**Hand-over after customer visit: six-rotor crop-spraying drone, 16 L**

The customer assembles spraying drones and sells them through farm dealers to spraying contractors. He wants 300 a year. His contractors work small, steep or wet fields where a tractor can't go, and they carry the machine on a pickup.

What he asks for:

- Carry 16 L (16 kg) and hover for 9 minutes with a full tank, leaving a fifth of the charge.
- Use his battery: 12 cells, 44.4 V, 22 Ah, 25 C, 184 x 210 x 68 mm, 6.1 kg. It is changed at each refill, without tools.
- Thrust of at least 1.6 times the full weight at 44.4 V, for gusts.
- Spray at least 4 L/min at 3 bar, with the outer nozzles at least 1.5 m apart. His stores hold G1/4 nozzle bodies, 110-degree tips of 1.6 L/min at 3 bar, and 10 mm hose.
- Open, no more than 2.7 m over the blade tips.
- Folded by one person without tools, spray gear still on, it goes into a load bed 2.0 x 1.25 m under a cover 0.9 m high.
- Folded parts stay put under 1 g of shaking on farm tracks.
- Two people lift it: 28 kg at most, with battery and empty tank.
- It will sometimes land full on one side first. Nothing may stay bent.
- Crop chemicals, dust, drizzle and strong sun; rinsed after each day.
- Dealers change a blade or a motor with hex keys, without pulling new cables.

Cost aim: EUR 3,800 a machine without battery, tooling spread over three years. He has seen dearer machines and says that his contractors won't pay for lightness that they can't use.

Processes and suppliers are open.

## Design

### What a full tank asks

I aim at 22.5 kg dry, but the parts add up to about 25.2 kg (estimate). With 16 kg of liquid that is 41.2 kg, or 404 N: 67 N a rotor in hover. The cases that size the structure:

- **One rotor at full throttle:** 150 N up and 5.5 N m.
- **Full climb:** 6 x 150 / 404 = 2.2 g on the tank's mounts.
- **Landing on one side:** 404 N on two legs.

### Propeller: between the battery and the load bed

Neighbouring rotors stand as far apart as each stands from the centre, so propeller size sets both open and folded size. A fifth of the charge left means 781 Wh to use. I estimate 2.4 N m a rotor at 2,750 rpm, so 4.15 kW on the shafts and 4.9 kW from the pack at 85%. Power falls as diameter grows.

| Propeller | Hover | 9 min takes | Open | Folded |
|---|---|---|---|---|
| 28 in | 5.25 kW | 787 Wh | 2.24 m | 1.01 m |
| **30 in** | 4.9 kW | 735 Wh | 2.39 m | 1.10 m |
| 34 in | 4.3 kW | 649 Wh | 2.70 m | 1.29 m |

28 inches just misses the energy; 34 misses the load bed. I take 30 inches, with rotors at 814 mm radius and 53 mm between tip circles.

### Direct drive in each pod

A geared motor would be smaller, but puts gears in dust and spray. A 100 KV outrunner gives 60 / (2π x 100) = 0.095 N m an ampere, so 5.5 N m takes 58 A from an 80 A controller. Hover's 2.4 N m lies under the 3.5 N m rating. Six motors draw 348 A at peak; the pack allows 22 x 25 = 550 A. Two 6901 bearings carry the 12 mm shaft, and a circlip passes the thrust to the lower one.

Each blade pulls outward with about 2.3 kN (0.07 kg at 0.18 m, 429 rad/s). A 12 mm sleeve let into hub and strap takes this in double shear: 2,300 / (2 x 89 mm²) = 13 MPa. The M5 screw only clamps.

### Folding past the spray boom

If the arms folded down, the two at the sides would strike the boom. All six fold sideways instead, the same way round, about pins 32 mm beside the arm, and park at 115 degrees in the neighbour's clip.

The clips hold about 0.8 g (estimate), short of the 1 g asked, and nothing else locks the rotors. So a 20 mm belt, 4 m long with a cam buckle, comes with the machine and goes round the six folded pods. At 1 g an arm of 1.7 kg turns about its pin with 7 N m, or 14 N at the pod. The belt presses each pod inward with as much as its own tension, at 54 degrees to the pod's path, so 14 / cos 54° = 24 N holds the arms without the clips: a light pull by hand. Six short straps tie each pair of blades, 1.3 N, to its arm.

At the fold, thrust makes 150 x 0.492 = 74 N m. The pin's ear is 24 mm long; alone in its fork it would have to take this as a couple of 74,000 / 24 = 3.1 kN. So two half shells form a 5-degree cone, and an M42 x 2 sleeve draws them together. It opens in 8 turns by hand.

The outer tube, 40 x 1, sees 150 x 393 mm = 59 N m at the end of its spigot: 51 MPa on 1,165 mm³. The inner arm sees 93 N m at its outer clamp, about 39 MPa. Carbon tubes of the same size would save 0.3 kg over six arms. The mass limit doesn't need that, so the cost aim decides for aluminium.

### Plates above, tank between the legs

A cast body would need a large tool. Two laser-cut plates 50 mm apart, with two milled clamps for each arm, need none. The clamps stand 62 mm apart and take 1.5 and 1.7 kN at peak thrust.

The tank stands on four bands round the legs, and the battery lies in a trough in its top. A battery above the body would sit under the hood; here it lifts over an 8 mm stop and slides out to the rear once two straps are open.

Legs and skids are 25 x 1 tube. Landing on one skid bends a free leg to 66 MPa, and a skid that touches only at its tips to 102 MPa; 6061-T6 yields at 240 MPa.

### The boom is the pipe

A bar with a hose along it needs clips and more joints. A 16 x 0.5 stainless tube does both jobs and resists the chemicals. Two of the customer's tips give 3.2 L/min, too little; three give 4.8. They stand 875 mm apart.

### Materials and processes at 300 a year

| Pieces | Material | Process and what it asks |
|---|---|---|
| Main plates | 7075, 2 and 2.5 mm | laser; flat |
| Deck, trays | phenolic laminate | routed |
| Inner arms | 6063 | extruded octagon, sawn |
| Outer arms, legs, skids | 6061 tube | sawn, drilled in jigs |
| Clamps, hinges, pods, hubs | 6061 | milled or turned, some from extruded lengths |
| Tank | HDPE | rotationally moulded; blind bosses, bought weld-on necks |
| Canopy | ASA | vacuum formed; 3-degree skirt, arches open downward |
| Blades, tees, boom drops | PA6-GF30 | injection moulded; draft |
| Caps | PP | moulded, threads chased afterwards |
| Plug holder | PA12 | powder printed |

Bought: motor stators and magnets, controllers, bearings, avionics, pump (5 L/min, 3.5 bar), flow meter, nozzle parts, hoses and connectors. The belt and the six blade straps for the road are bought too, and aren't drawn in the model.

### Leads and hoses

The pack feeds 16 mm² leads through an anti-spark plug on a rear leg. They end on a distribution board between the plates. Each arm carries two power leads and a signal lead, with slack for the fold. Hose runs from tank to flow meter, pump and boom centre.

### Assembly and service

Lower plate, clamps and board come first, then finished arms, upper plate, legs, dressed tank, skids and boom, canopy, and propellers last. The canopy lifts once six screws are out from below, and comes away when the satellite receivers' two plugs under it are pulled.

For a motor, the dealer opens the pod cover (four screws), unplugs the phases and undoes four screws. The plug's contacts snap out of its housing to pass the deck. A blade comes off once the hub's strap is undone.

### Check against the brief

| Target | Verdict |
|---|---|
| 16 L | about 17 L to the brim, estimated; to be tested |
| 9 min, a fifth left | 9.6 min calculated; to be tested |
| Customer's battery, no tools | met: straps and plug |
| Thrust 1.6 x at 44.4 V | 6 x 122 / 404 = 1.8, estimated; to be tested |
| 4 L/min at 3 bar | tips pass 4.8, near the pump's 5; to be tested |
| Nozzles 1.5 m apart | met: 1.75 m |
| Open 2.7 m | met: 2.39 m |
| Bed 2.0 x 1.25 m, 0.9 m high | met: 1.78 x 1.10 m, 0.78 m to the satellite receivers |
| Folding by hand | met, but each arm must move a little at a time |
| 1 g when folded | met with the belt and the six blade straps that come with the machine; the clips alone hold about 0.8 g (estimate), and nothing else locks the rotors |
| 28 kg | 25.2 kg estimated; to be weighed |
| One-sided landing | missed beyond about 5 degrees of tilt: an outer nozzle touches first and can bend the boom; below that, legs and skids hold the static load; impact, and the 2 mm plate round the leg sockets, to be tested. The boom's ends need spring hinges outside the skids, bridged by hose; the springs' force has to be worked out |
| Chemicals, dust, drizzle, rinsing | to be tested: the motors are open to cooling air, with no lip seal |
| Strong sun | not shown: the canopy's ASA suits it, but the milky tank needs a UV-stabilised HDPE, still to be specified |
| Hex-key repair | met for blades; for motors, freeing the phase contacts from their plug is to be tested |
| EUR 3,800 | not costed: prices for all pieces, and tooling spread over 900 machines, have to be added up; aluminium tube, untooled plates, the formed canopy and chased threads serve it |

Two points are open, and not yet in the model that follows:

- **Release waits for:** yielding boom; UV-stabilised HDPE for the tank.

Other trade-offs: the tank's bands hold by friction, about 130 N each in full climb, and need a slip test. If they slip, the tank can't fall, since the legs spread downward and wedge it. Without any friction each band would pull its leg inward with 130 / sin 15° = 500 N, 158 mm under the socket: 500 x 158 / 435 mm³ = 182 MPa, which 6061-T6 stands, being under its 240 MPa. The leg gives 1.8 mm, so the tank settles by about 7 mm and what its own walls give; the test must also show that its inserts stand this pull. The plug is the only isolator; there is no stop button, and a stick command cuts the motors. Hands are among the propellers at each refill, so the flight controller blocks all throttles at power-up and whenever the motors are cut. An arming switch in the lower plate, under the tail, frees them. It does so only 10 s after it is pressed, time to walk about 10 m, as the tail too lies among the propellers. The controller ignores it in flight, where a broken lead would drop the machine.

design.py (build123d, millimetres) builds the pieces and their assembly, and ends with product, the parts list, where each made piece names the folder of its shop programs. Its other words: bodies: what moves as one, the first standing still; joins: how the copies of a body hold; joints: a tree, each at 0 in the pose drawn; stops: copies that meet at the end of a range; cables: drawn only; order: each copy with the way it comes from, and how far; show: about six seconds of the product at work; carries: the load of its use; yearly: how many are made in a year; spec: the ratings, loads, sizes and flows of such a product; drives: what moves each axis; tools: tool points with their payload; balances: it walks, flies, swims or balances. Part 1 of 4:

FILE: design.py
"""Six-rotor spraying drone, 16 L: plate-built body, folding arms, direct-drive pods, wet boom with three nozzles."""
import math
from collections import namedtuple
from functools import cache

from build123d import *


# ---- Layout. The nose points to -y; rotor 1 is the front one on the -x side.
ARM_Z = 595  # arm plane over the floor
ROTOR_R = 814
HINGE_R = 322  # outer face of the hinge flange
ARM_ANGLES = [240, 300, 0, 60, 120, 180]
SPINS = [1, -1, 1, -1, 1, -1]  # 1: anticlockwise from above
PROP_ANGLES = [-26, 29, -27, -17, 19, 80]

# ---- Metric screws: pitch, tap drill, clearance hole
PITCH = {3: 0.5, 4: 0.7, 5: 0.8, 6: 1}
TAP_DRILL = {3: 2.5, 4: 3.3, 5: 4.2, 6: 5}
CLEAR = {3: 3.4, 4: 4.5, 5: 5.5, 6: 6.6}
CLOSE = {3: 3.1, 4: 4.1}  # where the screw locates the piece
PORT_D, PORT_PITCH, PORT_DRILL = 13.16, 1.337, 11.8  # G1/4, ISO 228
STRETCH = 0.08  # wave washers and plugs are drawn so far into what they grip
LEAD_IN = 0.6  # chamfer at the mouth of a socket or bore

LOWER_T, UPPER_T, PLATE_GAP, PLATE_INSET = 2, 2.5, 50, 1.5
PLATE_FOOT, PLATE_TOP = -PLATE_GAP / 2 - LOWER_T, PLATE_GAP / 2 + UPPER_T
LOBE_R, LOBE_HALF, BAY_R = 208, 34, 192  # the shell's outline: six lobes, and bays between them
BAY_ANGLES, END_ANGLES = [30, 150, 210, 330], [90, 270]
UPPER_LOBE = [(201, 31), (180, 38), (160, 54)]  # half of one lobe of the upper plate
OPENING, DECK, DECK_T = 190, 224, 1.5  # across flats
PILLAR = 73  # the four pillars stand at +-this
CLAMP_RADII, CLAMP_T, CLAMP_W, CLAMP_PITCH, CLAMP_SLIT = (128, 190), 8, 64, 54, 2.5
POST_W, POST_L, POST_H, POST_FOOT_T, POST_LEAF, POST_SHIFT = 12, 20, 24, 6, 3, 28  # cover posts, bonded inside the skirt and screwed from under the lower plate
SHELL_WALL, SHELL_DRAFT, SHELL_CORNER, EAVE_EDGE = 1.7, 3, 5, 0.8
SKIRT_DOWN = 29  # the skirt ends in a drip edge, just under the lower plate
BAY_EAVE, BAY_PITCH = 31, 6  # each facet of the roof: its height at the wall, and its slope
LOBE_EAVE, LOBE_PITCH = 33, 20
END_EAVE, END_PITCH = 35, 24
RIDGE_HALF, RIDGE_BEVEL, RIDGE_END = 26, 40, 70  # a ridge runs from each lobe to the dome
ROOF_Z, SHOULDER_Z = 45, 53  # where the ridges level out: under the masts, and over the front and rear arms
BONNET_HALF, BONNET_FLARE = 80, -18  # nose and tail rise to the dome likewise
DOME = [(0, 119), (22, 116), (50, 103), (80, 77), (104, 54), (130, 35)]  # half width, height
DOME_STRETCH = 1.3  # its length over its width
ARCH_W = 48  # each arm leaves by an arch that is open downward, so that the canopy lifts off
COLLAR_R, COLLAR_L, COLLAR_W, COLLAR_T, COLLAR_SQUEEZE = 200, 10, 56, 3, 0.4  # it is squeezed so much by the arm, and again by the arch
# The masts stand on the canopy and come off with it. They sway at about 22 Hz, under the rotors' 36 to 46 turns a second in hover.
MAST_X, MAST_D, MAST_L, MAST_BORE, MAST_IN = 138, 4, 116, 4.1, 10
MAST_FOOT_D, MAST_FOOT_T, MAST_FOOT_H, MAST_BOSS, MAST_SCREW_X = 22, 5, 16, 8, 7.5
MAST_SEAT_D, MAST_SEAT_H, GNSS_D, GNSS_H, MAST_LEAD_Y = 32, 14, 66, 10, 18

# ---- Electronics
BOARD, BOARD_T, BOARD_LIFT, BOARD_SOCKET_R = 168, 2.4, 5, 68
BOARD_Z = -PLATE_GAP / 2 + BOARD_LIFT
BOARD_HOLES = [(sx * 26, sy * 36) for sx in (1, -1) for sy in (1, -1)]
MAIN_PADS, MAIN_PAD_HOLE, MAIN_LEAD = [(71, 25), (71, -25)], 9, 8  # plus, minus; the leads are 16 mm2
TERMINAL, LUG = (13, 12, 11), (12, 2, 20, 15)  # across flats, height, depth of its M6 thread; width, thickness, reach, drop
MAIN_WAYS = [(x + LUG[2], y) for x, y in MAIN_PADS]
LEAD_GROMMET, SERVICE_GROMMET = (14, 8, 16), (16, 10, 18)  # hole, bore, flange; they are slit, and their holes pass lugs and plugs
SMALL_SOCKET_ANGLES = [90, 270]  # pump, power unit
SERVICE_HOLE = (0, 138)  # for the leads of pump and flow meter
TRAY_LIFT, TRAY_W, TRAY_L, TRAY_T = 12, 64, 84, 1.5
TRAY_Z = BOARD_Z + BOARD_T + TRAY_LIFT
PAD_T = 1  # foam tape under each unit
CONTROLLER, POWER_UNIT, CAN_HUB, RECEIVER, STATUS_LAMP = (46, 73, 18.5), (88, 44, 15.5), (50, 34, 12), (46, 32, 13), (26, 26, 8)
POWER_UNIT_Y, CAN_HUB_Y, RECEIVER_Y, STATUS_AT = -30, 14, 52, (0, 165)
DECK_SLOT, DECK_SLOT_X, STATUS_LENS = (26, 9), 58, 16
ARMING_AT, ARMING_SWITCH = (38, 163), (16, 19, 2.5, 20)  # under the tail; hole, diameter and height of its rim, depth from the plate's underside
XT60, XT30, MAIN_PLUG = (15.6, 8.1, 8, 7.2, 4.5), (10.2, 5.2, 5, 5, 2.7), (30, 15, 22, 15, 0)  # width, thickness, body height, pin pitch, board hole
MAIN_SCREW, MAIN_EARS = 20, 48  # the main socket's flange: its screws' distance from the middle, and its length
PHASE_PLUG, SIGNAL_PLUG = (15, 11, 7, 0, 0), (8, 4, 5, 4)  # the signal plug: width, thickness, length outside and inside its socket
BATTERY, BATTERY_Y, BATTERY_TRAY, STRAP_W, STRAP_Y, WEBBING_T = (184, 210, 68), 18, (198, 252, 2), 25, 60, 1
GRIP_STRIP, GRIP_X = (14, 190, 1), 82  # rubber strips under the battery
BATTERY_STOP, STOP_PLAY, STOP_SUNK = (148, 14, 8), 1, 4  # a bar before and behind the pack, the tray's screws sunk in it
STOP_Y = (BATTERY[1] + BATTERY_STOP[1]) / 2 + STOP_PLAY

# ---- Arms. Hinge sizes run along the arm from the flange's outer face.
INNER_AF, INNER_WALL, INNER_CORNER, INNER_START = 40, 2, 5, 118
INNER_RIB = (6.5, 5.5)
TUBE_D, TUBE_WALL = 40, 1
CLAMP_PLAY, SOCKET_PLAY = 0.3, 0.4  # of the extrusion, which is good to 0.3: in the open clamps, and in the hinge's socket, where it is bonded with epoxy
FLANGE_T, FLANGE_D, SOCKET_L, SOCKET_AF, HINGE_BORE = 21, 50, 38, 45, 35
SOCKET_SCREWS, SOCKET_CORNER = (-30, -51), 7.5
NOSE_D, NOSE_TIP, NOSE_L, NOSE_PLAY = 44.8, 42, 16, 0.3  # the two half shells make a 5 degree cone, which the sleeve draws shut without play
PIVOT, PIVOT_D, LUG_H, LUG_R, FORK_GAP, FORK_BACK = (-10.5, 32), 6, 40, 7.5, 24, 7.5
EAR_T, EAR_R, PARKED = 23.8, 7.2, 115  # at this fold the tube lies in its neighbour's clip
CLIP_AT, CLIP_T, CLIP_LUG_H, CLIP_GAP, CLIP_REACH, CLIP_JAW, CLIP_MOUTH, CLIP_SWING = (-10.5, -26.2), 7, 32, 18, 58, 3.7, 36, 145
CLIP_LUG_R, CLIP_W, CLIP_HEEL = 4.5, 20, (6, 2.5)  # CLIP_W: its jaws, along the tube; length and width of the two heels that stop its swing
CLIP_SPRING = 0.6  # room for the wave washer that keeps the clip where it is put
HOSE_EYE, HOSE_EYE_Z, HOSE_EYE_T = 8.5, -31, 5
LOCK_D, LOCK_PITCH, LOCK_FROM, LOCK_TO, LOCK_RELIEF, LOCK_TRAVEL = 42, 2, 22, 49, 4, 16  # M42 x 2
SLEEVE_D, SLEEVE_L, SLEEVE_NUT, SLEEVE_FLUTES, SLEEVE_TAIL, SLEEVE_BORE, SLEEVE_GAP = 50, 54, 32, 30, 45.5, 42.5, 1  # tight, it stands SLEEVE_GAP off the flange
LOCK_RING = (39, 2)  # greased O-ring in the thread's relief: its drag in the last turns keeps the sleeve from shaking loose
SPIGOT_D, SPIGOT_END, SPIGOT_BORE, SEAL_T = 37.8, 99, 34, 4  # the tube is bonded on with epoxy
SPIGOT_RIB = (29, 6)  # bore and width of the ring in it that takes the screws
TUBE_SCREW = SLEEVE_L + LOCK_TRAVEL + 2.75  # these screws clock the tube, where thrust doesn't strain it, and their heads stop the sleeve

# ---- Pods, about the motor's axis in the arm plane; the arm comes from -x
POD_D, POD_DEPTH, POD_WALL, POD_DECK, POD_NECK, POD_END = 96, 24, 2.5, 4, 54, 106
SADDLE_D, SADDLE_W, SADDLE_EAR, SADDLE_WAIST, SADDLE_GAP = 46, 62, 9, 51, 1
SADDLE_SCREWS = [(x, y) for x in (-100, -89) for y in (26, -26)]
POD_WAY_D, POD_WAY_Z = 17, -11  # passes the XT60 plug
POD_PIN, POD_PIN_X = (4, 6), -80
POD_BUSH, PHASE_BUSH, MAST_BUSH = (POD_WAY_D, 11.4, 9, 0), (12, 8.2, 6, 1.5), (9, 3.2, 3.5, 1.5)  # hole, bore, length, head
POD_COVER_D, POD_COVER_T, POD_COVER_R, CLAMP_EAR = 94, 1.5, 42, 6
LAMP_X, LAMP_D = -34, 12
ESC, ESC_X, PHASE_Z = (33, 54, 13), 13.5, -17
CARRIER_FOOT, CARRIER_SEAT, CARRIER_H, CARRIER_SUNK, CARRIER_SCREW_R, CARRIER_LIP = 44, 38, 31, 1, 16, 20.5
CARRIER_REGISTER = CARRIER_FOOT + 0.06
BEARING, BEARING_PLAY, BEARING_SPRING = (12, 24, 6), 0.03, 1  # 6901-2RS; room for the retaining compound, and for the wave washer that preloads the pair
BEARING_Z = (-CARRIER_SUNK, 23)
STATOR_D, STATOR_H, STATOR_Z, STATOR_SLOTS, COIL_R, PHASE_Y = 81, 20, 8, 36, 34, 32
MAGNET_RING = (82, 90, 22)
BELL_D, BELL_Z, BELL_CEILING, BELL_TOP, BELL_GROOVE, BELL_ROOM = 93.5, 1.5, 33, 43, 36, 87
BELL_HUB, BELL_SKIN, BELL_SPOKES, BELL_SPOKE = 44, 2, 6, 4
SHAFT_SEAT, SHAFT_HEAD, SHAFT_HEAD_T, SHAFT_PILOT, SHAFT_END, SHAFT_HOLLOW = 15, 19, 2, 8, -3.5, (7, 40)
HUB_W, HUB_JAW, HUB_EAR, HUB_BLOCK, HUB_BLOCK_W, HUB_CORNER = 22, 11, 5, 23.5, 16, 3
HUB_SCREWS = [(sx * 11, sy * 14) for sx in (1, -1) for sy in (1, -1)]
STRAP_T, STRAP_RIM, STRAP_SCREW = 4, 2.5, 18
BLADE_PIVOT, BLADE_ROOT_D, BLADE_WEB, BLADE_BOSS, BLADE_ROOT_T, BLADE_NECK, BLADE_BORE = 40, 32, 5.5, 19, 8, 25, 12.2
BLADE_WASHER, BLADE_SPRING = (20, BLADE_BORE, 1), (20, BLADE_BORE, 0.8)  # the wave washer nips the root with 70 N: 230 N mm, over twice what the blade's weight asks
BLADE_Z = BELL_TOP + HUB_JAW + BLADE_WASHER[2] + BLADE_ROOT_T / 2
STRAP_Z = BLADE_Z + BLADE_ROOT_T / 2 + BLADE_WASHER[2] + BLADE_SPRING[2]
SLEEVE_SEAT, SLEEVE_IN_HUB, SLEEVE_IN_STRAP = 12, 3.2, 2
BLADE_SLEEVE = (SLEEVE_SEAT - 0.04, CLEAR[5], STRAP_Z + SLEEVE_IN_STRAP + SLEEVE_IN_HUB - BELL_TOP - HUB_JAW)
BLADE_EDGE, BLADE_CAMBER = 1, 0.05  # the camber is a share of the chord
# Blade sections: radius, leading edge, trailing edge, thickness, pitch angle, rise
BLADE_ROWS = [(60, 12, -12, 5.2, 0, 0), (78, 14, -18, 5.2, 7, 0), (100, 20, -31, 4.8, 15, 0), (126, 25, -41, 4.4, 16, 0.5), (160, 25, -40, 4.2, 14.5, 1),
              (205, 23, -36, 3.8, 12.5, 1.5), (255, 20, -31, 3.2, 10.5, 2), (305, 16, -26, 2.6, 9, 2.5), (350, 12, -20, 2.1, 8, 3), (380, 7, -15, 1.6, 7, 3.5)]
ROTOR_RPM = 4100  # at full throttle on a charged pack, 50.4 V: 150 N, 5.4 N m, 58 A. On 44.4 V it gives 122 N at 3,700; hover with a full tank asks 68 N at 2,750.

# ---- Landing gear and boom. Leg sizes run up the leg from the skid's axis.
LEG_D, LEG_WALL, LEG_SPLAY, LEG_Y = 25, 1, 15, 65
SKID_X, SKID_L, SKID_EDGE, FOAM_D, FOAM_L = 300, 570, 0.3, 42, 175
SKID_Z, FOAM_WALL = FOAM_D / 2, (FOAM_D - 0.97 * LEG_D) / 2
LEG_TOP = (ARM_Z + PLATE_FOOT - SKID_Z) / math.cos(math.radians(LEG_SPLAY))  # at the plate's underside
LEG_SOCKET_D, LEG_SOCKET_L, LEG_SOCKET_FLOOR, LEG_FLANGE, LEG_BOLT = 31, 42, 9, (34, 48, 10), 32
LEG_SOCKET_BORE, LEG_FLANGE_CORNER = LEG_D + 0.2, 9
LEG_SOCKET_SCREWS = [(sx * 8.5, sy * 19) for sx in (1, -1) for sy in (1, -1)]
TEE_WALL, TEE_L, TEE_H, TEE_GAP, TEE_EAR, TEE_EAR_T = 3, 50, 42, 0.6, 18.5, 5
BRACKET_S, BRACKET_H, BRACKET_D, BRACKET_TAB, BRACKET_EAR, BRACKET_NUB = 372, 12, 29, 33, 18, 7  # BRACKET_S: its upper face; BRACKET_NUB: across its round ear
HOLDER_S, HOLDER_H, HOLDER_D, HOLDER_EAR, HOLDER_OUT, PINCH_W, PINCH_SLIT, PINCH_BORE = 507, 34, 31, 20, 26.5, 11.5, 2.5, LEG_D + 0.3
BOOM_Z, BOOM_D, BOOM_WALL, BOOM_HALF = 167, 16, 0.5, 875
BOOM_SEAT, BOOM_SCREWS = (48, 30), [(sx * 19, sy * 11.5) for sx in (1, -1) for sy in (1, -1)]
BOOM_SEAT_T, BOOM_CAP_T, BOOM_GAP, BOOM_PLUG, BOOM_CORNER = 12, 10, 1, 18, 3
FITTING_WALL, PORT_BOSS = 2.6, 19
DROP_DOWN, DROP_UP, DROP_INLET, DROP_WAY, DROP_STOP, DROP_LAP = 24, 11, 22, 7, 9, 18  # the boom ends DROP_STOP short of a drop's axis, and is bonded over DROP_LAP
NOZZLE_L, NOZZLE_THREAD, NOZZLE_PITCH, NOZZLE_CAP_D, NOZZLE_CAP_H = 70, 18, 1.5, 29, 26
NOZZLE_TURNS = [-25, -15, 205]  # where the anti-drip valves point

# ---- Tank, from its keel
TANK_Z, TANK_WALL, TANK_ROUND, TANK_H = 308, 3, 8, 187
INSERTS = {4: (6, 8), 6: (8.5, 12.5)}  # heat-set, each in the blind hole of a closed boss: the hole's diameter, and the insert's length
INSERT_SUMP, BOSS_FLARE = 1.5, 0.8  # room under an insert for the melt that it pushes ahead; the powder fills the corner at a boss's foot
LAND_H, LAND_HALF, STRAP_WAY = 2, 90, 24  # three lands in the trough carry the tray, and the straps pass between them
TANK_CHINE, TANK_KEEL, TANK_REAR, TANK_SIDE_GAP = 62, 70, 195, 14.5
TANK_FORE, TANK_RAKE, NOSE_Y, NOSE_R = -125, 43, -235, 62
TROUGH_Z, TROUGH_HALF, TROUGH_FRONT = 142, 104, -122
NOTCH_Z, NOTCH_HALF = 160, 24  # in each shoulder, between the legs
CHANNEL_H, CHANNEL_HALF, CHANNEL_FRONT = 9, 18, 5  # in the keel, over the pump
RELIEF, RELIEF_SLOPE = 2, 15  # of the shallow panels that stiffen the walls
CORNER_PANEL, SIDE_BEAD = (32, 64, 108), (170, 24, 104)  # width, height, height of the middle
TAIL_PANEL = [(98, 4), (98, 30), (78, 46), (78, 67)]  # half width, way up the tank's back
FILLER_D, FILLER_PITCH, FILLER_H, FILLER_BORE, CAP_D, CAP_H, CAP_WALL, GASKET_T = 96, 3, 34, 86, 104, 27, 3, 2
CAP_EDGE, CAP_FLUTES = 2, (CAP_D, 24, 40, 0.5)  # round that diameter: how many, their own diameter, their depth
NECK_EDGE, NECK_FLANGE, NECK_PILOT = 1.5, 1.5, 2  # the necks are spin-weld fittings, since a rotational mould in two halves can't form a thread
CAP_RELIEF, OUTLET_RELIEF = 5, 3
RELIEF_OVER, RELIEF_OFF = 0.3, 0.3  # such a groove is deeper than the thread, and stays off the sealing face
MOULD_DRAFT, CORE_DRAFT = 1, 0.6  # of caps and drops, outside and inside
GASKET_SEAT = 1.7  # the gaskets are squeezed to this
VENT_D, VENT_Y = 12, -162  # the breather stands behind the filler cap
OUTLET_Y, OUTLET_D, OUTLET_PITCH, OUTLET_H, OUTLET_BORE, OUTLET_CAP_D, OUTLET_FLOOR, STRAINER_D = -92, 36, 2, 13, 22, 44, 10, 20
TRAY_SCREWS = [(sx * 66, BATTERY_Y + sy * STOP_Y) for sx in (1, -1) for sy in (1, -1)]
TRAY_HOLE, PUMP_HOLE, STOP_SLOT = 7, 5.6, 2.5  # wide holes and slots take up the scatter of the tank's shrinkage
PUMP_Y, PUMP_PORT, METER_Y = 105, (45, -42), -12
PUMP_SCREWS = [(sx * 42, PUMP_Y + sy * 24) for sx in (1, -1) for sy in (1, -1)]
HOSE_D, HOSE_BORE, HOSE_BEND = 10, 7, 30
ELBOW_AXIS, ELBOW_REACH, ELBOW_INSERT, ELBOW_THREAD = 16.5, 27, 21, 7  # push-in elbow G1/4 for 10 mm hose
NOSE_INSERTS, TAIL_INSERTS = [(sx * 45, up) for sx in (1, -1) for up in (24, 96)], [(sx * 45, z) for sx in (1, -1) for z in (84, 120)]  # spare mounts: x, way up the face

LOW, HIGH = (Align.CENTER, Align.CENTER, Align.MIN), (Align.CENTER, Align.CENTER, Align.MAX)
UP, DOWN = (0, 0, 1), (0, 0, -1)


# ======================================================================== helpers
def sin(degrees):
    return math.sin(math.radians(degrees))


def cos(degrees):
    return math.cos(math.radians(degrees))


def tan(degrees):
    return math.tan(math.radians(degrees))


def turned(point, degrees):
    x, y = point
    return (x * cos(degrees) - y * sin(degrees), x * sin(degrees) + y * cos(degrees))


def point(place, *at):
    return tuple((place * Pos(*at)).position) if at else tuple(place.position)


def way(place, *direction):
    return tuple(Vector(point(place, *direction)) - place.position)


def outline(points, radius=0):
    """A face through the points (x, y) or (x, y, corner radius)."""
    face = Face(Wire.make_polygon([(p[0], p[1], 0) for p in points]))
    if face.normal_at().Z < 0:
        face = Face(Wire.make_polygon([(p[0], p[1], 0) for p in reversed(points)]))
    for size in sorted({p[2] if len(p) > 2 else radius for p in points} - {0}):
        spots = [Vector(p[0], p[1]) for p in points if (p[2] if len(p) > 2 else radius) == size]
        face = face.fillet_2d(size, [v for v in face.vertices() if any((Vector(v) - s).length < 1e-6 for s in spots)])
    return face


def mirrored(half):
    """A closed outline from its +x half."""
    return [*half, *[(-p[0], *p[1:]) for p in reversed(half) if p[0]]]


def octagon(flats, radius):
    return [(*turned((flats / 2 / cos(22.5), 0), 22.5 + 45 * k), radius) for k in range(8)]


def prism(face, low, high, plane=Plane.XY, mode=Mode.ADD):
    """Extrudes a face, laid on the plane, from one height to another."""
    return extrude(plane.offset(low) * face, amount=high - low, dir=plane.z_dir, mode=mode)


def spun(section, axis=Axis.Z, mode=Mode.ADD):
    """Revolves (radius, height) points about z, or about x."""
    face = Plane.XZ * outline(section) if axis == Axis.Z else outline([(p[1], p[0], *p[2:]) for p in section])
    return revolve(face, axis, mode=mode)


def rod(d, start, along, length):
    return Solid.make_cylinder(d / 2, length, Plane(origin=start, z_dir=along))


Drilling = namedtuple("Drilling", "at along d depth tap tap_depth through")


def plain(at, along, d, depth, through=True):
    return Drilling(at, along, d, depth, 0, 0, through)


def tapped(at, along, size, depth, through=False):
    """A blind one is drilled three pitches deeper than its thread."""
    return Drilling(at, along, TAP_DRILL[size], depth if through else depth + 3 * PITCH[size], size, depth, through)


def countersink(at, along, d, size=LEAD_IN):
    """Chamfers the mouth of a round hole."""
    add(Solid.make_cone(d / 2 + size, d / 2 - 0.1, size + 0.1, Plane(origin=at, z_dir=along)), mode=Mode.SUBTRACT)


def flutes(d, count, cutter, depth):
    """The centres of the finger flutes round a cap."""
    return [turned(((d + cutter) / 2 - depth, 0), 360 * (k + 0.5) / count) for k in range(count)]


def drill(holes):
    """Cuts the holes from the part that is being built; a blind one ends in the drill's point."""
    for h in holes:
        cutters = [rod(h.d, h.at, h.along, h.depth)]
        if h.tap:
            cutters.append(rod(h.tap, h.at, h.along, h.tap_depth))
        if not h.through:
            cutters.append(Solid.make_cone(h.d / 2, 0, h.d / 2 / tan(59), Plane(origin=Vector(h.at) + Vector(h.along) * h.depth, z_dir=h.along)))
        for cutter in cutters:
            add(cutter, mode=Mode.SUBTRACT)


# ======================================================================== covers
END_R = LOBE_R * sin(60) + LOBE_HALF * cos(60)  # the flat nose and tail
MASTS = [(MAST_X, 0), (-MAST_X, 0)]
MAST_SCREWS = [(x + side * MAST_SCREW_X, y) for x, y in MASTS for side in (1, -1)]
PILLARS = [(sx * PILLAR, sy * PILLAR) for sx in (1, -1) for sy in (1, -1)]


def body_outline(inset=0.0, radius=SHELL_CORNER, bay=0.0):
    """The shell's plan, moved in by inset (the bays by bay more): six lobes, four bays, a flat nose and tail."""
    face, corners = LOBE_R - inset, []
    for arm in range(0, 360, 60):
        for side in (-1, 1):
            if (arm + side * 30) % 360 in BAY_ANGLES:
                half = LOBE_HALF - inset * tan(32)
                depth = (face * cos(30) + half * sin(30) - (BAY_R - inset - bay)) / cos(56)
                run = [(face, side * half), (face - depth * cos(26), side * (half + depth * sin(26)))]
            else:
                run = [(face, side * (END_R - inset - face * cos(30)) / sin(30))]
            corners += [(*turned(p, arm), radius) for p in run[::side]]
    return corners


def behind(planes):
    """The convex solid behind planes (point, outward normal)."""
    core = Solid.make_box(1200, 1200, 1200, Plane((-600, -600, -600)))
    for at, normal in planes:
        core = core.split(Plane(origin=at, z_dir=normal), Keep.BOTTOM)
    return core


def grown(planes, by):
    return [(Vector(at) + Vector(normal).normalized() * by, normal) for at, normal in planes]


def facet(angle, radius, eave, pitch):
    """A facet's place on the roof: at its eave, with x down its slope."""
    return Rot(0, 0, angle) * Pos(radius - eave * tan(SHELL_DRAFT), 0, eave) * Rot(0, pitch, 0)


def ridge(top, half, flare=0):
    """A raised facet and its two bevels; it widens toward the dome by the angle flare."""
    return [top, *[top * Pos(0, side * half, 0) * Rot(0, 0, -side * flare) * Rot(-side * RIDGE_BEVEL, 0, 0) for side in (1, -1)]]


def roof_blocks():
    """The planes of the low hipped roof over the bays, and of the eight ridges on it."""
    blocks = [[facet(a, BAY_R, BAY_EAVE, BAY_PITCH) for a in BAY_ANGLES] + [facet(a, END_R, BAY_EAVE, BAY_PITCH) for a in END_ANGLES]]
    for a in ARM_ANGLES + END_ANGLES:
        sides = ridge(facet(a, END_R, END_EAVE, END_PITCH), BONNET_HALF, BONNET_FLARE) if a in END_ANGLES else ridge(facet(a, LOBE_R, LOBE_EAVE, LOBE_PITCH), RIDGE_HALF)
        inner_end = Rot(0, 0, a) * Pos(RIDGE_END, 0, 0) * Rot(0, -90, 0)
        level = [] if a in END_ANGLES else [Pos(0, 0, SHOULDER_Z if a % 180 else ROOF_Z)]
        blocks.append([*sides, inner_end, *level])
    return [[(point(place), way(place, *UP)) for place in block] for block in blocks]


def dome_form(wall):
    slopes = [(1, 0, 0), (1, 0, -0.6)]
    crown = Edge.make_spline([(x, 0, z) for x, z in DOME], tangents=slopes)
    line = [crown.position_at(k / 12) + crown.tangent_at(k / 12).cross(Vector(0, 1, 0)) * -wall for k in range(13)]
    with BuildLine() as section:
        Spline(*line, tangents=slopes)
        Polyline(line[-1], (line[-1].X, 0, 0), (0, 0, 0), line[0])
    dome = Solid.revolve(Face(section.wire()), 360, Axis.Z)
    return dome.transform_geometry(Matrix([[1, 0, 0, 0], [0, DOME_STRETCH, 0, 0], [0, 0, 1, 0], [0, 0, 0, 1]]))


@cache
def canopy_form(wall=0.0, below=0.0):
    """The canopy as a solid, or with wall the room in it; below carries the skirt on downward."""
    dome = dome_form(wall)
    with BuildPart() as form:
        for block in roof_blocks():
            add(behind(grown(block, -wall)))
        loft([Pos(0, 0, z) * outline(body_outline(wall + z * tan(SHELL_DRAFT), SHELL_CORNER - wall)) for z in (-SKIRT_DOWN - below, DOME[0][1])], ruled=True, mode=Mode.INTERSECT)
        if not wall:
            skirt = [edge for face in form.faces() if -SKIRT_DOWN + 1 < face.center().Z < BAY_EAVE / 2 for edge in face.edges()]
            chamfer([edge for edge in skirt if skirt.count(edge) == 1 and edge.center().Z > 0], EAVE_EDGE)
        add(dome)
    return form.part


# Each cover post: the bay's angle, its wall's radius, and the post's place along that wall
POSTS = [(30, BAY_R, POST_SHIFT), (90, END_R, 0), (150, BAY_R, -POST_SHIFT), (210, BAY_R, POST_SHIFT), (270, END_R, 0), (330, BAY_R, -POST_SHIFT)]


def post_place(angle, radius, shift):
    """On the lower plate, at the skirt's inside."""
    return Rot(0, 0, angle) * Pos(radius - SHELL_WALL + PLATE_GAP / 2 * tan(SHELL_DRAFT), shift, -PLATE_GAP / 2)


MAST_DRILLINGS = [plain((*at, ROOF_Z + 1), DOWN, d, SHELL_WALL + 2) for d, spots in ((CLEAR[3], MAST_SCREWS), (MAST_BUSH[0], [(x, MAST_LEAD_Y) for x, _ in MASTS])) for at in spots]
ARCH_SPAN = (LOBE_R - 4, LOBE_R + 2)


def arch_outline():
    """Across the arm; its lower end lies under the skirt."""
    with BuildSketch() as arch:
        with Locations((0, -SKIRT_DOWN / 2 - 1)):
            SlotCenterToCenter(SKIRT_DOWN + 2, ARCH_W, rotation=90)
    return arch.sketch.face()


@cache
def make_canopy():
    with BuildPart() as canopy:
        add(canopy_form())
        add(canopy_form(SHELL_WALL, 1), mode=Mode.SUBTRACT)
        for a in ARM_ANGLES:
            prism(arch_outline(), *ARCH_SPAN, Plane.YZ.rotated((0, 0, a)), Mode.SUBTRACT)
        drill(MAST_DRILLINGS)
    return canopy.part


# ======================================================================== tank
LEGS = [Rot(0, 0, a) * Pos(SKID_X, y, SKID_Z) * Rot(0, -LEG_SPLAY, 0) for a in (0, 180) for y in (-LEG_Y, LEG_Y)]  # x outward, z up the leg
TANK = Pos(0, 0, TANK_Z)
TANK_SEATS = [TANK.inverse() * leg * Pos(-BRACKET_TAB, 0, BRACKET_S) for leg in LEGS]


def tank_side(z):
    """Half the tank's width at a height over its keel: its sides follow the legs."""
    return SKID_X - (TANK_Z + z - SKID_Z) * tan(LEG_SPLAY) - TANK_SIDE_GAP / cos(LEG_SPLAY)


def faceted(planes, radius):
    """A convex solid behind planes, all its edges rounded."""
    return behind(grown(planes, -radius)).offset_3d([], radius, kind=Kind.ARC)


def both_sides(planes):
    return [*planes, *[((-p[0], p[1], p[2]), (-n[0], n[1], n[2])) for p, n in planes]]


def pocket_planes(seat):
    """The room for a leg bracket, open downward and outward."""
    x, y, z = point(seat)
    s = math.copysign(1, x)
    return [((x, y, z), way(seat, *UP)), ((x - s * 20, y, z), (-s, 0, 0.05)), ((x + s * 90, y, z), (s, 0, 0)), ((x, y, -40), DOWN),
            ((x, y + 20, z), (0, 1, 0.05)), ((x, y - 20, z), (0, -1, 0.05))]


def creases(part):
    """The edges at which a part's faces are not tangent."""
    sides = {}
    for face in part.faces():
        for edge in face.edges():
            sides.setdefault(edge, []).append(face)
    return [e for e, pair in sides.items() if len(pair) == 2 and pair[0].normal_at(e @ 0.5).get_angle(pair[1].normal_at(e @ 0.5)) > 3]


CHINE_X = tank_side(TANK_CHINE)
HULL = [((0, 0, TANK_H), UP), ((0, 0, 0), DOWN), ((0, TANK_REAR, TANK_CHINE + 5), (0, 1, 0.07)), ((0, TANK_REAR, TANK_CHINE + 5), (0, 1, -0.35)),
        ((0, TANK_FORE, 0), (0, -sin(TANK_RAKE), -cos(TANK_RAKE))), ((0, NOSE_Y - NOSE_R - 40, 0), (0, -1, 0)),
        *both_sides([((CHINE_X, 0, TANK_CHINE), (cos(LEG_SPLAY), 0, sin(LEG_SPLAY))), ((TANK_KEEL, 0, 0), (TANK_CHINE, 0, TANK_KEEL - CHINE_X)),
                     ((CHINE_X, TANK_REAR - 55, TANK_CHINE), (1, 1, 0))])]
TROUGH = [((0, 0, TROUGH_Z), DOWN), ((0, 0, TANK_H + 40), UP), ((0, TANK_REAR + 40, 0), (0, 1, 0)), ((0, TROUGH_FRONT, TROUGH_Z), (0, -1, -0.3)),
          *both_sides([((TROUGH_HALF, 0, TROUGH_Z), (1, 0, -0.3)), ((TROUGH_HALF - 20, TROUGH_FRONT, TROUGH_Z), (1, -1, -0.4))])]
NOTCH = [((0, 0, NOTCH_Z), DOWN), ((0, 0, TANK_H + 40), UP), *[((0, s * NOTCH_HALF, NOTCH_Z), (0, s, -0.6)) for s in (1, -1)], *both_sides([((CHINE_X + 40, 0, 0), (1, 0, 0))])]
CHANNEL = [((0, 0, CHANNEL_H), UP), ((0, 0, -40), DOWN), ((0, TANK_REAR + 40, 0), (0, 1, 0)), ((0, CHANNEL_FRONT, CHANNEL_H), (0, -1, 1)), *both_sides([((CHANNEL_HALF, 0, CHANNEL_H), (1, 0, 0.8))])]
LANDS = [(-STOP_Y - 14, -STRAP_Y - STRAP_WAY / 2), (STRAP_WAY / 2 - STRAP_Y, STRAP_Y - STRAP_WAY / 2), (STRAP_Y + STRAP_WAY / 2, STOP_Y + 14)]


def tank_panels():
    """Each with its plane on the tank's outside, its corners, and its height (a depth if negative)."""
    oblong = lambda wide, high, radius: mirrored([(wide / 2, -high / 2, radius), (wide / 2, high / 2, radius)])
    panels = [(Plane((0, BATTERY_Y + (front + rear) / 2, TROUGH_Z)), oblong(2 * LAND_HALF, rear - front, 14), LAND_H) for front, rear in LANDS]
    panels.append((Plane((0, TANK_REAR, TANK_CHINE + 5), x_dir=(-1, 0, 0), z_dir=(0, 1, 0.07)), mirrored([(*p, 10) for p in TAIL_PANEL]), RELIEF))
    for s in (1, -1):
        panels += [(Plane((s * (CHINE_X - 34), TANK_REAR - 21, CORNER_PANEL[2]), x_dir=(-1, s, 0), z_dir=(s, 1, 0)), oblong(*CORNER_PANEL[:2], 10), -RELIEF),
                   (Plane((s * tank_side(SIDE_BEAD[2]), 25, SIDE_BEAD[2]), x_dir=(0, s, 0), z_dir=(s * cos(LEG_SPLAY), 0, sin(LEG_SPLAY))), oblong(*SIDE_BEAD[:2], 10), -RELIEF)]
    return panels


@cache
def tank_form(wall=0.0):
    """The tank as a solid, or with wall the room in it."""
    with BuildPart() as form:
        add(faceted(grown(HULL, -wall), TANK_ROUND + 6 - wall))
        plan = outline(mirrored([(NOSE_R * tan(39), NOSE_Y - NOSE_R, NOSE_R - 0.5), (NOSE_R + 11, -192, 40), (CHINE_X + 30, -58), (CHINE_X + 30, TANK_REAR + 30)]))
        prism(offset(plan, -wall, mode=Mode.PRIVATE).face() if wall else plan, -10, TANK_H + 10, mode=Mode.INTERSECT)
        fillet(creases(form.part), TANK_ROUND - wall)
        for room, edge in ((NOTCH, TANK_ROUND), *[(room, TANK_ROUND - 2) for room in (TROUGH, CHANNEL, *map(pocket_planes, TANK_SEATS))]):
            add(faceted(grown(room, wall), TANK_ROUND + wall), mode=Mode.SUBTRACT)
            fillet(creases(form.part), edge - wall)
        for plane, corners, height in tank_panels():
            rim = outline(corners).outer_wire()
            foot = -math.copysign(wall * tan(RELIEF_SLOPE / 2), height)
            rings = [plane.offset(z - wall) * (rim.offset_2d(by) if by else rim) for z, by in ((0, foot), (height, foot - abs(height) / tan(RELIEF_SLOPE)))]
            add(Solid.make_loft(rings, ruled=True), mode=Mode.ADD if height > 0 else Mode.SUBTRACT)
    return form.part


# Each seat's z points into the tank
TRAY_SEATS = [Pos(x, y, TROUGH_Z + LAND_H) * Rot(180, 0, 0) for x, y in TRAY_SCREWS]
PUMP_SEATS = [Pos(x, y, 0) for x, y in PUMP_SCREWS]
SPARE_SEATS = [*[Pos(x, TANK_FORE, 0) * Rot(-TANK_RAKE, 0, 0) * Pos(0, -up, 0) for x, up in NOSE_INSERTS],
               *[Pos(x, TANK_REAR - 0.07 * (z - TANK_CHINE - 5), z) * Rot(90 + math.degrees(math.atan(0.07)), 0, 0) * Pos(0, 0, -RELIEF) for x, z in TAIL_INSERTS]]
INSERT_SEATS = {6: TANK_SEATS, 4: TRAY_SEATS + PUMP_SEATS + SPARE_SEATS}
FILLER_SEAT, OUTLET_SEAT = Pos(0, NOSE_Y, TANK_H), Pos(0, OUTLET_Y, 0) * Rot(180, 0, 0)  # these two point out of it
TANK_HOLES = [plain(point(seat), way(seat, *DOWN), d, TANK_WALL + 1)
              for seat, d in ((FILLER_SEAT, FILLER_BORE + 2 * NECK_PILOT), (OUTLET_SEAT, OUTLET_BORE + 2 * NECK_PILOT), (Pos(0, VENT_Y, TANK_H), VENT_D))]


@cache
def insert_form(d, wall=0.0):
    """An insert's hole, or with wall the boss that covers it."""
    r, long = INSERTS[d][0] / 2 + wall, INSERTS[d][1]
    foot = [(r + wall / 2 + BOSS_FLARE, wall / 2), (r, wall + BOSS_FLARE)] if wall else [(r, 0)]
    with BuildPart() as form:
        spun([(0, wall / 2), *foot, (r, long + INSERT_SUMP + wall, wall + 1), (0, long + INSERT_SUMP + wall)])
    return form.part


def insert_forms(wall=0.0):
    return [seat * insert_form(d, wall) for d, seats in INSERT_SEATS.items() for seat in seats]


@cache
def make_tank():
    """Its wall is unbroken but for the filler, the outlet and the breather."""
    with BuildPart() as tank:
        add(tank_form())
        add(tank_form(TANK_WALL), mode=Mode.SUBTRACT)
        add(insert_forms(TANK_WALL))
        add(insert_forms(), mode=Mode.SUBTRACT)
        drill(TANK_HOLES)
    return tank.part


def make_neck(d, high, bore):
    """From its pilot in the tank's hole, over the flange that is welded, to its mouth."""
    pilot = bore / 2 + NECK_PILOT - 0.1
    with BuildPart() as neck:
        spun([(bore / 2, -TANK_WALL), (pilot, -TANK_WALL, 0.5), (pilot, 0), (d / 2 + 1, 0), (d / 2 + 1, NECK_FLANGE - 1), (d / 2, NECK_FLANGE), (d / 2, high, NECK_EDGE), (bore / 2, high)])
    return neck.part


CAP_INSIDE = CAP_H - CAP_WALL


def minor(d, pitch):
    """The radius of an inside metric thread's crests."""
    return round(d / 2 - 0.541 * pitch, 2)


def cap_bore(r, mouth, floor):
    """What a cap's core leaves, with its draft: from the lead-in at its mouth to its floor."""
    wide = r + abs(floor - mouth) * tan(CORE_DRAFT)
    return [(wide + LEAD_IN, mouth), (wide, mouth + math.copysign(LEAD_IN, floor - mouth)), (r, floor)]


def chase(d, mouth, floor, relief):
    """Cuts a cap's thread, and the groove at its floor."""
    start, end = [floor + math.copysign(over, mouth - floor) for over in (relief, RELIEF_OFF)]
    spun([(0, mouth), (d / 2, mouth), (d / 2, start), (d / 2 + RELIEF_OVER, start), (d / 2 + RELIEF_OVER, end), (0, end)], mode=Mode.SUBTRACT)


@cache
def filler_cap_blank():
    """A plain flat top, and shallow finger flutes round the skirt."""
    with BuildPart() as cap:
        spun([(CAP_D / 2, 0), (CAP_D / 2 - CAP_H * tan(MOULD_DRAFT), CAP_H, CAP_EDGE), (0, CAP_H), (0, CAP_INSIDE), *reversed(cap_bore(minor(FILLER_D, FILLER_PITCH), 0, CAP_INSIDE))])
        with Locations(*flutes(*CAP_FLUTES)):
            Cone(CAP_FLUTES[2] / 2, CAP_FLUTES[2] / 2 + CAP_H * tan(MOULD_DRAFT), CAP_H, align=LOW, mode=Mode.SUBTRACT)
    return cap.part


@cache
def make_filler_cap():
    with BuildPart() as cap:
        add(filler_cap_blank())
        chase(FILLER_D, 0, CAP_INSIDE, CAP_RELIEF)
    return cap.part


@cache
def make_ring(outer, inner, height):
    """Gaskets, washers, spacers and bearing rings."""
    with BuildPart() as ring:
        with BuildSketch():
            Circle(outer / 2)
            Circle(inner / 2, mode=Mode.SUBTRACT)
        extrude(amount=height)
    return ring.part


FILLER_GASKET, OUTLET_GASKET = (FILLER_D, FILLER_BORE - 2, GASKET_T), (OUTLET_D, OUTLET_BORE, GASKET_T)  # the caps' threads keep them in


def make_filler_gasket():
    return make_ring(*FILLER_GASKET)


def make_outlet_gasket():
    return make_ring(*OUTLET_GASKET)


OUTLET_CAP_H = OUTLET_FLOOR + OUTLET_H  # M36 x 2 above, G1/4 below
STRAINER_SEAT, STRAINER_SUNK = 25, 2.5
OUTLET_RIBS = (18, 2)  # how many, and how thick


def grip_ribs(profile, mouth, count, thick):
    """Ribs round a cap, of a (radius, height) profile; they are thickest at the height of its mouth."""
    heights = [z for _, z in profile]
    with BuildPart(mode=Mode.PRIVATE) as rib:
        prism(outline(profile), -thick, thick, Plane.XZ)
        prism(outline(mirrored([(thick / 2 - abs(z - mouth) * tan(MOULD_DRAFT), z) for z in (min(heights), max(heights))])), 0, CAP_D, Plane.YZ, Mode.INTERSECT)
    return [Rot(0, 0, 360 * k / count) * rib.part for k in range(count)]


@cache
def outlet_cap_blank():
    boss, seat, skirt = PORT_BOSS / 2, STRAINER_SEAT / 2, OUTLET_D / 2 + FITTING_WALL
    step, floor = OUTLET_FLOOR - STRAINER_SUNK - FITTING_WALL, OUTLET_FLOOR - FITTING_WALL
    lean = (OUTLET_CAP_H - floor) * tan(MOULD_DRAFT)
    ribs = grip_ribs([(skirt - 1, floor + 1), (OUTLET_CAP_D / 2 - lean, floor + 3), (OUTLET_CAP_D / 2, OUTLET_CAP_H), (skirt - 1, OUTLET_CAP_H)], OUTLET_CAP_H, *OUTLET_RIBS)
    with BuildPart() as cap:
        spun([(PORT_DRILL / 2 - OUTLET_FLOOR * tan(CORE_DRAFT), 0), (boss, 0), (boss + 0.5, step), (seat + 1, step), (seat + 1 + STRAINER_SUNK, floor), (skirt, floor, 1), (skirt + lean, OUTLET_CAP_H),
              *cap_bore(minor(OUTLET_D, OUTLET_PITCH), OUTLET_CAP_H, OUTLET_FLOOR), (seat, OUTLET_FLOOR), (seat, OUTLET_FLOOR - STRAINER_SUNK), (PORT_DRILL / 2, OUTLET_FLOOR - STRAINER_SUNK)])
        add(ribs)
    return cap.part


@cache
def make_outlet_cap():
    with BuildPart() as cap:
        add(outlet_cap_blank())
        chase(OUTLET_D, OUTLET_CAP_H, OUTLET_FLOOR, OUTLET_RELIEF)
        Cylinder(PORT_D / 2, OUTLET_FLOOR, align=LOW, mode=Mode.SUBTRACT)
    return cap.part


def tray_slots():
    """(x, y, length, width, angle): three rows of strap slots, and two of slanted vents."""
    straps = [(sx * (BATTERY[0] / 2 + WEBBING_T / 2), sy * STRAP_Y, STRAP_W + 6, 4, 90) for sx in (1, 0, -1) for sy in (1, 0, -1)]
    return straps + [(sx * 42, -80 + 20 * k, 64, 8, sx * 25) for sx in (1, -1) for k in range(9)]


BATTERY_TRAY_HOLES = [plain((x, y - BATTERY_Y, BATTERY_TRAY[2]), DOWN, TRAY_HOLE, BATTERY_TRAY[2]) for x, y in TRAY_SCREWS]


def slots(rows):
    for x, y, length, width, angle in rows:
        with Locations((x, y)):
            SlotOverall(length, width, rotation=angle, mode=Mode.SUBTRACT)


@cache
def make_battery_tray():
    half, end = BATTERY_TRAY[0] / 2, BATTERY_TRAY[1] / 2
    with BuildPart() as tray:
        with BuildSketch():
            add(outline(mirrored([(half - 22, -end), (half, 22 - end), (half, end - 22), (half - 22, end)]), 6))
            slots(tray_slots())
        extrude(amount=BATTERY_TRAY[2])
        drill(BATTERY_TRAY_HOLES)
    return tray.part


STOP_RECESS = 8.5  # for the screw's head


def stop_slots(width):
    with BuildSketch(mode=Mode.PRIVATE) as pair:
        with Locations(*[(x, 0) for x, y in TRAY_SCREWS if y > BATTERY_Y]):
            SlotCenterToCenter(STOP_SLOT, width)
    return pair.faces()


@cache
def make_battery_stop():
    with BuildPart() as stop:
        with BuildSketch():
            SlotOverall(*BATTERY_STOP[:2])
        extrude(amount=BATTERY_STOP[2])
        chamfer(stop.faces().sort_by(Axis.Z)[-1].edges(), LEAD_IN)
        for width, floor in ((CLEAR[4], 0), (STOP_RECESS, BATTERY_STOP[2] - STOP_SUNK)):
            for slot in stop_slots(width):
                prism(slot, floor, BATTERY_STOP[2], mode=Mode.SUBTRACT)
    return stop.part


# ======================================================================== body
CLAMP_SCREWS = [turned((r, side * CLAMP_PITCH / 2), a) for a in ARM_ANGLES for r in CLAMP_RADII for side in (-1, 1)]
LOCATING_SCREWS = [turned((CLAMP_RADII[0], 0), a) for a in ARM_ANGLES]
POST_FOOT = -(POST_W + POST_LEAF) / 2
LEG_X = SKID_X - LEG_TOP * sin(LEG_SPLAY)  # where a leg's axis meets the plate
POST_SCREWS = [point(post_place(*p), POST_FOOT, 0, 0)[:2] for p in POSTS]
SOCKET_SCREWS_XY = [(sx * LEG_X + x, sy * LEG_Y + y) for sx in (1, -1) for sy in (1, -1) for x, y in LEG_SOCKET_SCREWS]


def through_sheet(thickness, *groups):
    return [plain((x, y, thickness), DOWN, d, thickness) for d, spots in groups for x, y in spots]


LOWER_PLATE_HOLES = through_sheet(LOWER_T, (CLOSE[4], CLAMP_SCREWS), (CLEAR[4], SOCKET_SCREWS_XY), (CLEAR[3], POST_SCREWS + PILLARS + BOARD_HOLES),
                                  (LEAD_GROMMET[0], MAIN_WAYS), (SERVICE_GROMMET[0], [SERVICE_HOLE]), (STATUS_LENS + 0.5, [STATUS_AT]), (ARMING_SWITCH[0], [ARMING_AT]))
SPARE_HOLES = [turned((r, side * y), a) for a in ARM_ANGLES for r, y in ((CLAMP_RADII[1] - 9, 25), (150, 40)) for side in (-1, 1)]
UPPER_PLATE_HOLES = through_sheet(UPPER_T, (CLEAR[4], CLAMP_SCREWS), (CLEAR[3], LOCATING_SCREWS + PILLARS + SPARE_HOLES))
DECK_HOLES = through_sheet(DECK_T, (CLEAR[3], PILLARS))
TRAY_HOLES = through_sheet(TRAY_T, (CLEAR[3], BOARD_HOLES))


@cache
def make_lower_plate():
    with BuildPart() as plate:
        prism(outline(body_outline(PLATE_INSET)), 0, LOWER_T)
        chamfer(plate.faces().sort_by(Axis.Z)[0].edges(), LEAD_IN)  # hands meet this edge under the arms
        drill(LOWER_PLATE_HOLES)
    return plate.part


@cache
def make_upper_plate():
    lobe = [*[(x, -y) for x, y in reversed(UPPER_LOBE)], *UPPER_LOBE]
    with BuildPart() as plate:
        with BuildSketch():
            add(outline([turned(p, a) for a in range(0, 360, 60) for p in lobe], 8))
            add(outline(octagon(OPENING, 12)), mode=Mode.SUBTRACT)
        extrude(amount=UPPER_T)
        drill(UPPER_PLATE_HOLES)
    return plate.part


@cache
def make_deck():
    with BuildPart() as deck:
        with BuildSketch():
            add(outline(octagon(DECK, 10)))
            slots([(sx * DECK_SLOT_X, y, *DECK_SLOT, 90) for sx in (1, -1) for y in (POWER_UNIT_Y, CAN_HUB_Y, RECEIVER_Y)])
            slots([(0, -BOARD_SOCKET_R, *DECK_SLOT, 0), (0, OPENING / 2 - 12, *DECK_SLOT, 0)])
        extrude(amount=DECK_T)
        drill(DECK_HOLES)
    return deck.part


@cache
def make_controller_tray():
    with BuildPart() as tray:
        with BuildSketch():
            RectangleRounded(TRAY_W, TRAY_L, 6)
        extrude(amount=TRAY_T)
        drill(TRAY_HOLES)
    return tray.part


MOTOR_SOCKETS = [Rot(0, 0, a) * Pos(BOARD_SOCKET_R, 0, BOARD_T) for a in ARM_ANGLES]
SMALL_SOCKETS = [Rot(0, 0, a) * Pos(BOARD_SOCKET_R, 0, BOARD_T) for a in SMALL_SOCKET_ANGLES]
BOARD_CORNER = 6


def socket_pins(places, size):
    return [point(p, 0, side * size[3] / 2, 0)[:2] for p in places for side in (1, -1)]


@cache
def make_distribution_board():
    with BuildPart() as board:
        prism(outline(octagon(BOARD, BOARD_CORNER)), 0, BOARD_T)
        drill(through_sheet(BOARD_T, (3.2, BOARD_HOLES), (MAIN_PAD_HOLE, MAIN_PADS), (XT60[4], socket_pins(MOTOR_SOCKETS, XT60)), (XT30[4], socket_pins(SMALL_SOCKETS, XT30))))
    return board.part


HALF_GAP = PLATE_GAP / 2
CLAMP_HOLES = [tapped((0, -CLAMP_PITCH / 2, HALF_GAP), DOWN, 4, 10), tapped((0, -CLAMP_PITCH / 2, -HALF_GAP), UP, 4, 10),
               plain((0, CLAMP_PITCH / 2, HALF_GAP), DOWN, CLEAR[4], HALF_GAP), tapped((0, CLAMP_PITCH / 2, -HALF_GAP), UP, 4, HALF_GAP, True),
               plain((0, 0, HALF_GAP), DOWN, CLEAR[3], 7)]


def arm_seat(play, wider=0.0):
    return outline(octagon(INNER_AF + play + 2 * wider, INNER_CORNER + wider))

def arm_lead_in(play, mouth):
    """Chamfers the inner arm's seat; the plane's z points out of the part."""
    add(Solid.make_loft([mouth.offset(-2 * LEAD_IN) * arm_seat(play, -LEAD_IN).outer_wire(), mouth * arm_seat(play, LEAD_IN).outer_wire()], ruled=True), mode=Mode.SUBTRACT)


@cache
def clamp_blank():
    with BuildPart() as clamp:
        with BuildSketch(Plane.YZ):
            RectangleRounded(CLAMP_W, PLATE_GAP, 1)
            add(arm_seat(CLAMP_PLAY), mode=Mode.SUBTRACT)
            with Locations((CLAMP_W / 2, 0)):
                Rectangle(CLAMP_W / 2, CLAMP_SLIT, mode=Mode.SUBTRACT)
        extrude(amount=CLAMP_T / 2, both=True)
        arm_lead_in(CLAMP_PLAY, Plane.YZ.offset(CLAMP_T / 2))
    return clamp.part


def drilled(blank, holes):
    with BuildPart() as piece:
        add(blank)
        drill(holes)
    return piece.part


@cache
def make_arm_clamp():
    """The upper plate's long screw crosses the slit and, tightened to 2.2 N m, draws it shut on the arm."""
    return drilled(clamp_blank(), CLAMP_HOLES)


POST_HOLES = [tapped((POST_FOOT, 0, 0), UP, 3, POST_FOOT_T + 3 * PITCH[3], True)]


def post_section():
    """An angle whose leaf leans with the skirt."""
    top, knee = -POST_H * tan(SHELL_DRAFT), -POST_FOOT_T * tan(SHELL_DRAFT)
    return outline([(-POST_W, 0), (0, 0), (top, POST_H), (top - POST_LEAF, POST_H), (knee - POST_LEAF, POST_FOOT_T), (-POST_W, POST_FOOT_T)], 0.8)


@cache
def post_blank():
    with BuildPart() as post:
        prism(post_section(), -POST_L / 2, POST_L / 2, Plane.XZ)
    return post.part


@cache
def make_cover_post():
    return drilled(post_blank(), POST_HOLES)


@cache
def make_root_collar():
    """Its neck lies in the canopy's arch; its flange stands on the lower plate and shuts the rest of the arch from inside."""
    with BuildPart() as collar:
        with BuildSketch():
            RectangleRounded(COLLAR_W, PLATE_GAP, 2)
        extrude(amount=COLLAR_T)
        spun([(0, 0), (ARCH_W / 2 + COLLAR_SQUEEZE, 0), (ARCH_W / 2 + COLLAR_SQUEEZE, COLLAR_L, 1), (0, COLLAR_L)])
        prism(outline(octagon(INNER_AF - 2 * COLLAR_SQUEEZE, INNER_CORNER)), 0, COLLAR_L, mode=Mode.SUBTRACT)
    return collar.part


MAST_FOOT_OUT = [(MAST_FOOT_D / 2, 0), (MAST_FOOT_D / 2, MAST_FOOT_T - 1), (MAST_FOOT_D / 2 - 1, MAST_FOOT_T), (MAST_BOSS / 2 + 0.5, MAST_FOOT_T), (MAST_BOSS / 2, MAST_FOOT_H)]
MAST_SEAT_OUT = [(MAST_BOSS / 2, 0), (MAST_BOSS / 2 + 1, MAST_SEAT_H - 6), (MAST_SEAT_D / 2, MAST_SEAT_H - 2), (MAST_SEAT_D / 2, MAST_SEAT_H)]
MAST_FOOT_HOLES = [tapped((side * MAST_SCREW_X, 0, 0), UP, 3, MAST_FOOT_T + 1.5, True) for side in (1, -1)]
MAST_Z = MAST_FOOT_H - MAST_IN  # the rod's lower end, over the pad
MAST_SEAT_Z = MAST_Z + MAST_L - MAST_IN


@cache
def make_mast_foot():
    """Foot, rod, seat and receiver are bonded in a jig that sets the compass square to these two screws."""
    with BuildPart() as foot:
        spun([(0, 0), *MAST_FOOT_OUT, (0, MAST_FOOT_H)])
        drill([plain((0, 0, MAST_FOOT_H), DOWN, MAST_BORE, MAST_IN), *MAST_FOOT_HOLES])
    return foot.part


@cache
def make_mast_rod():
    with BuildPart() as mast:
        Cylinder(MAST_D / 2, MAST_L, align=LOW)
        chamfer(mast.edges().filter_by(GeomType.CIRCLE), LEAD_IN)
    return mast.part


@cache
def make_mast_seat():
    with BuildPart() as seat:
        spun([(0, 0), *MAST_SEAT_OUT, (0, MAST_SEAT_H)])
        drill([plain((0, 0, 0), UP, MAST_BORE, MAST_IN)])
    return seat.part


# ======================================================================== arms
INNER_L = HINGE_R - FLANGE_T - INNER_START
SOCKET_SEATS = [Pos(x, 0, 0) * Rot(turn, 0, 0) * Pos(0, 0, SOCKET_AF / 2) for turn in (0, -90) for x in SOCKET_SCREWS]  # two on top, two beside the pivot
ARM_STOP = CLAMP_RADII[1] + CLAMP_T / 2 + 2.75
INNER_HOLES = [*[tapped((r - INNER_START, 0, INNER_AF / 2), DOWN, 3, INNER_RIB[1] + 1.5, True) for r in (CLAMP_RADII[0], ARM_STOP)],
               *[tapped(point(Pos(HINGE_R - INNER_START, 0, 0) * s, 0, 0, (INNER_AF - SOCKET_AF) / 2), way(s, *DOWN), 3, INNER_RIB[1] + 1.5, True) for s in SOCKET_SEATS]]


def inner_section():
    wide, deep = INNER_RIB
    with BuildSketch() as section:
        add(outline(octagon(INNER_AF, INNER_CORNER)))
        add(outline(octagon(INNER_AF - 2 * INNER_WALL, INNER_CORNER - INNER_WALL)), mode=Mode.SUBTRACT)
        with PolarLocations(INNER_AF / 2 - deep / 2, 2, angular_range=180):
            RectangleRounded(deep, wide, 1)
    return section.sketch.face()


@cache
def make_inner_arm():
    with BuildPart() as arm:
        prism(inner_section(), 0, INNER_L, Plane.YZ)
        drill(INNER_HOLES)
    return arm.part


CLIP_FLOOR = -SOCKET_AF / 2
ROOT_HOLES = [*[plain(point(s), way(s, *DOWN), CLEAR[3], 4) for s in SOCKET_SEATS],
              plain((*CLIP_AT, CLIP_LUG_H / 2), DOWN, CLOSE[3], CLIP_LUG_H / 2), tapped((*CLIP_AT, -CLIP_LUG_H / 2), UP, 3, CLIP_LUG_H / 2 - CLIP_GAP / 2 + 2, True)]
ROOT_PIVOT = plain((*PIVOT, LUG_H / 2), DOWN, PIVOT_D, LUG_H)
ROOT_FILLET = 4.2
NOSE_CONE = [(NOSE_D / 2, 0), (NOSE_TIP / 2, NOSE_L)]


def flange_outline(eye):
    """Across the arm: the round flange, the fold's lug, the clip's lug and, at its outer face, the hose eye."""
    with BuildSketch() as flange:
        Circle(FLANGE_D / 2)
        with Locations(((PIVOT[1] + LUG_R) / 2, 0)):
            RectangleRounded(PIVOT[1] + LUG_R, LUG_H, 2.5)
        with Locations(((CLIP_AT[1] - CLIP_LUG_R) / 2, 0)):
            RectangleRounded(CLIP_LUG_R - CLIP_AT[1], CLIP_LUG_H, 1.5)
        if eye:
            with Locations((0, HOSE_EYE_Z / 2)):
                SlotCenterToCenter(-HOSE_EYE_Z, HOSE_EYE + 4.5, rotation=90)
        fillet([v for v in flange.vertices() if abs(math.hypot(v.X, v.Y) - FLANGE_D / 2) < 1e-4], ROOT_FILLET)
    return flange.sketch.face()


@cache
def root_blank():
    with BuildPart() as root:
        prism(flange_outline(False), -FLANGE_T, -HOSE_EYE_T, Plane.YZ)
        prism(flange_outline(True), -HOSE_EYE_T, 0, Plane.YZ)
        prism(outline(octagon(SOCKET_AF, SOCKET_CORNER)), -FLANGE_T - SOCKET_L, -FLANGE_T, Plane.YZ)
        prism(arm_seat(SOCKET_PLAY), -FLANGE_T - SOCKET_L, -FLANGE_T, Plane.YZ, Mode.SUBTRACT)
        arm_lead_in(SOCKET_PLAY, Plane.ZY.offset(FLANGE_T + SOCKET_L))
        spun([(0, 0), *NOSE_CONE, (0, NOSE_L)], Axis.X)
        Box(NOSE_L, NOSE_D, NOSE_D + 2, align=(Align.MIN, Align.MIN, Align.CENTER), mode=Mode.SUBTRACT)  # the nose is the half shell away from the pivot
        add(rod(HINGE_BORE, (-FLANGE_T, 0, 0), (1, 0, 0), FLANGE_T + NOSE_L), mode=Mode.SUBTRACT)
        with Locations((PIVOT[0] - FORK_BACK, 0, 0)):  # the fork
            Box(FLANGE_T, 50, FORK_GAP, align=(Align.MIN, Align.MIN, Align.CENTER), mode=Mode.SUBTRACT)
        prism(outline([(0, -FORK_GAP / 2 - LEAD_IN), (0, FORK_GAP / 2 + LEAD_IN), (-FORK_GAP / 2 - LEAD_IN, 0)]), -PIVOT[1] - LUG_R, 0, Plane.XZ, Mode.SUBTRACT)  # its lead-in
        with Locations((0, CLIP_FLOOR, 0)):
            Box(2 * FLANGE_T, 20, CLIP_GAP, align=(Align.CENTER, Align.MAX, Align.CENTER), mode=Mode.SUBTRACT)
    return root.part


EYE_HOLE = plain((0, 0, HOSE_EYE_Z), (-1, 0, 0), HOSE_EYE, HOSE_EYE_T)


@cache
def make_hinge_root():
    return drilled(root_blank(), [*ROOT_HOLES, ROOT_PIVOT, EYE_HOLE])


KNUCKLE_BACK, EAR_FRONT, EAR_ROOT = PIVOT[0] - EAR_R, -0.4, 12
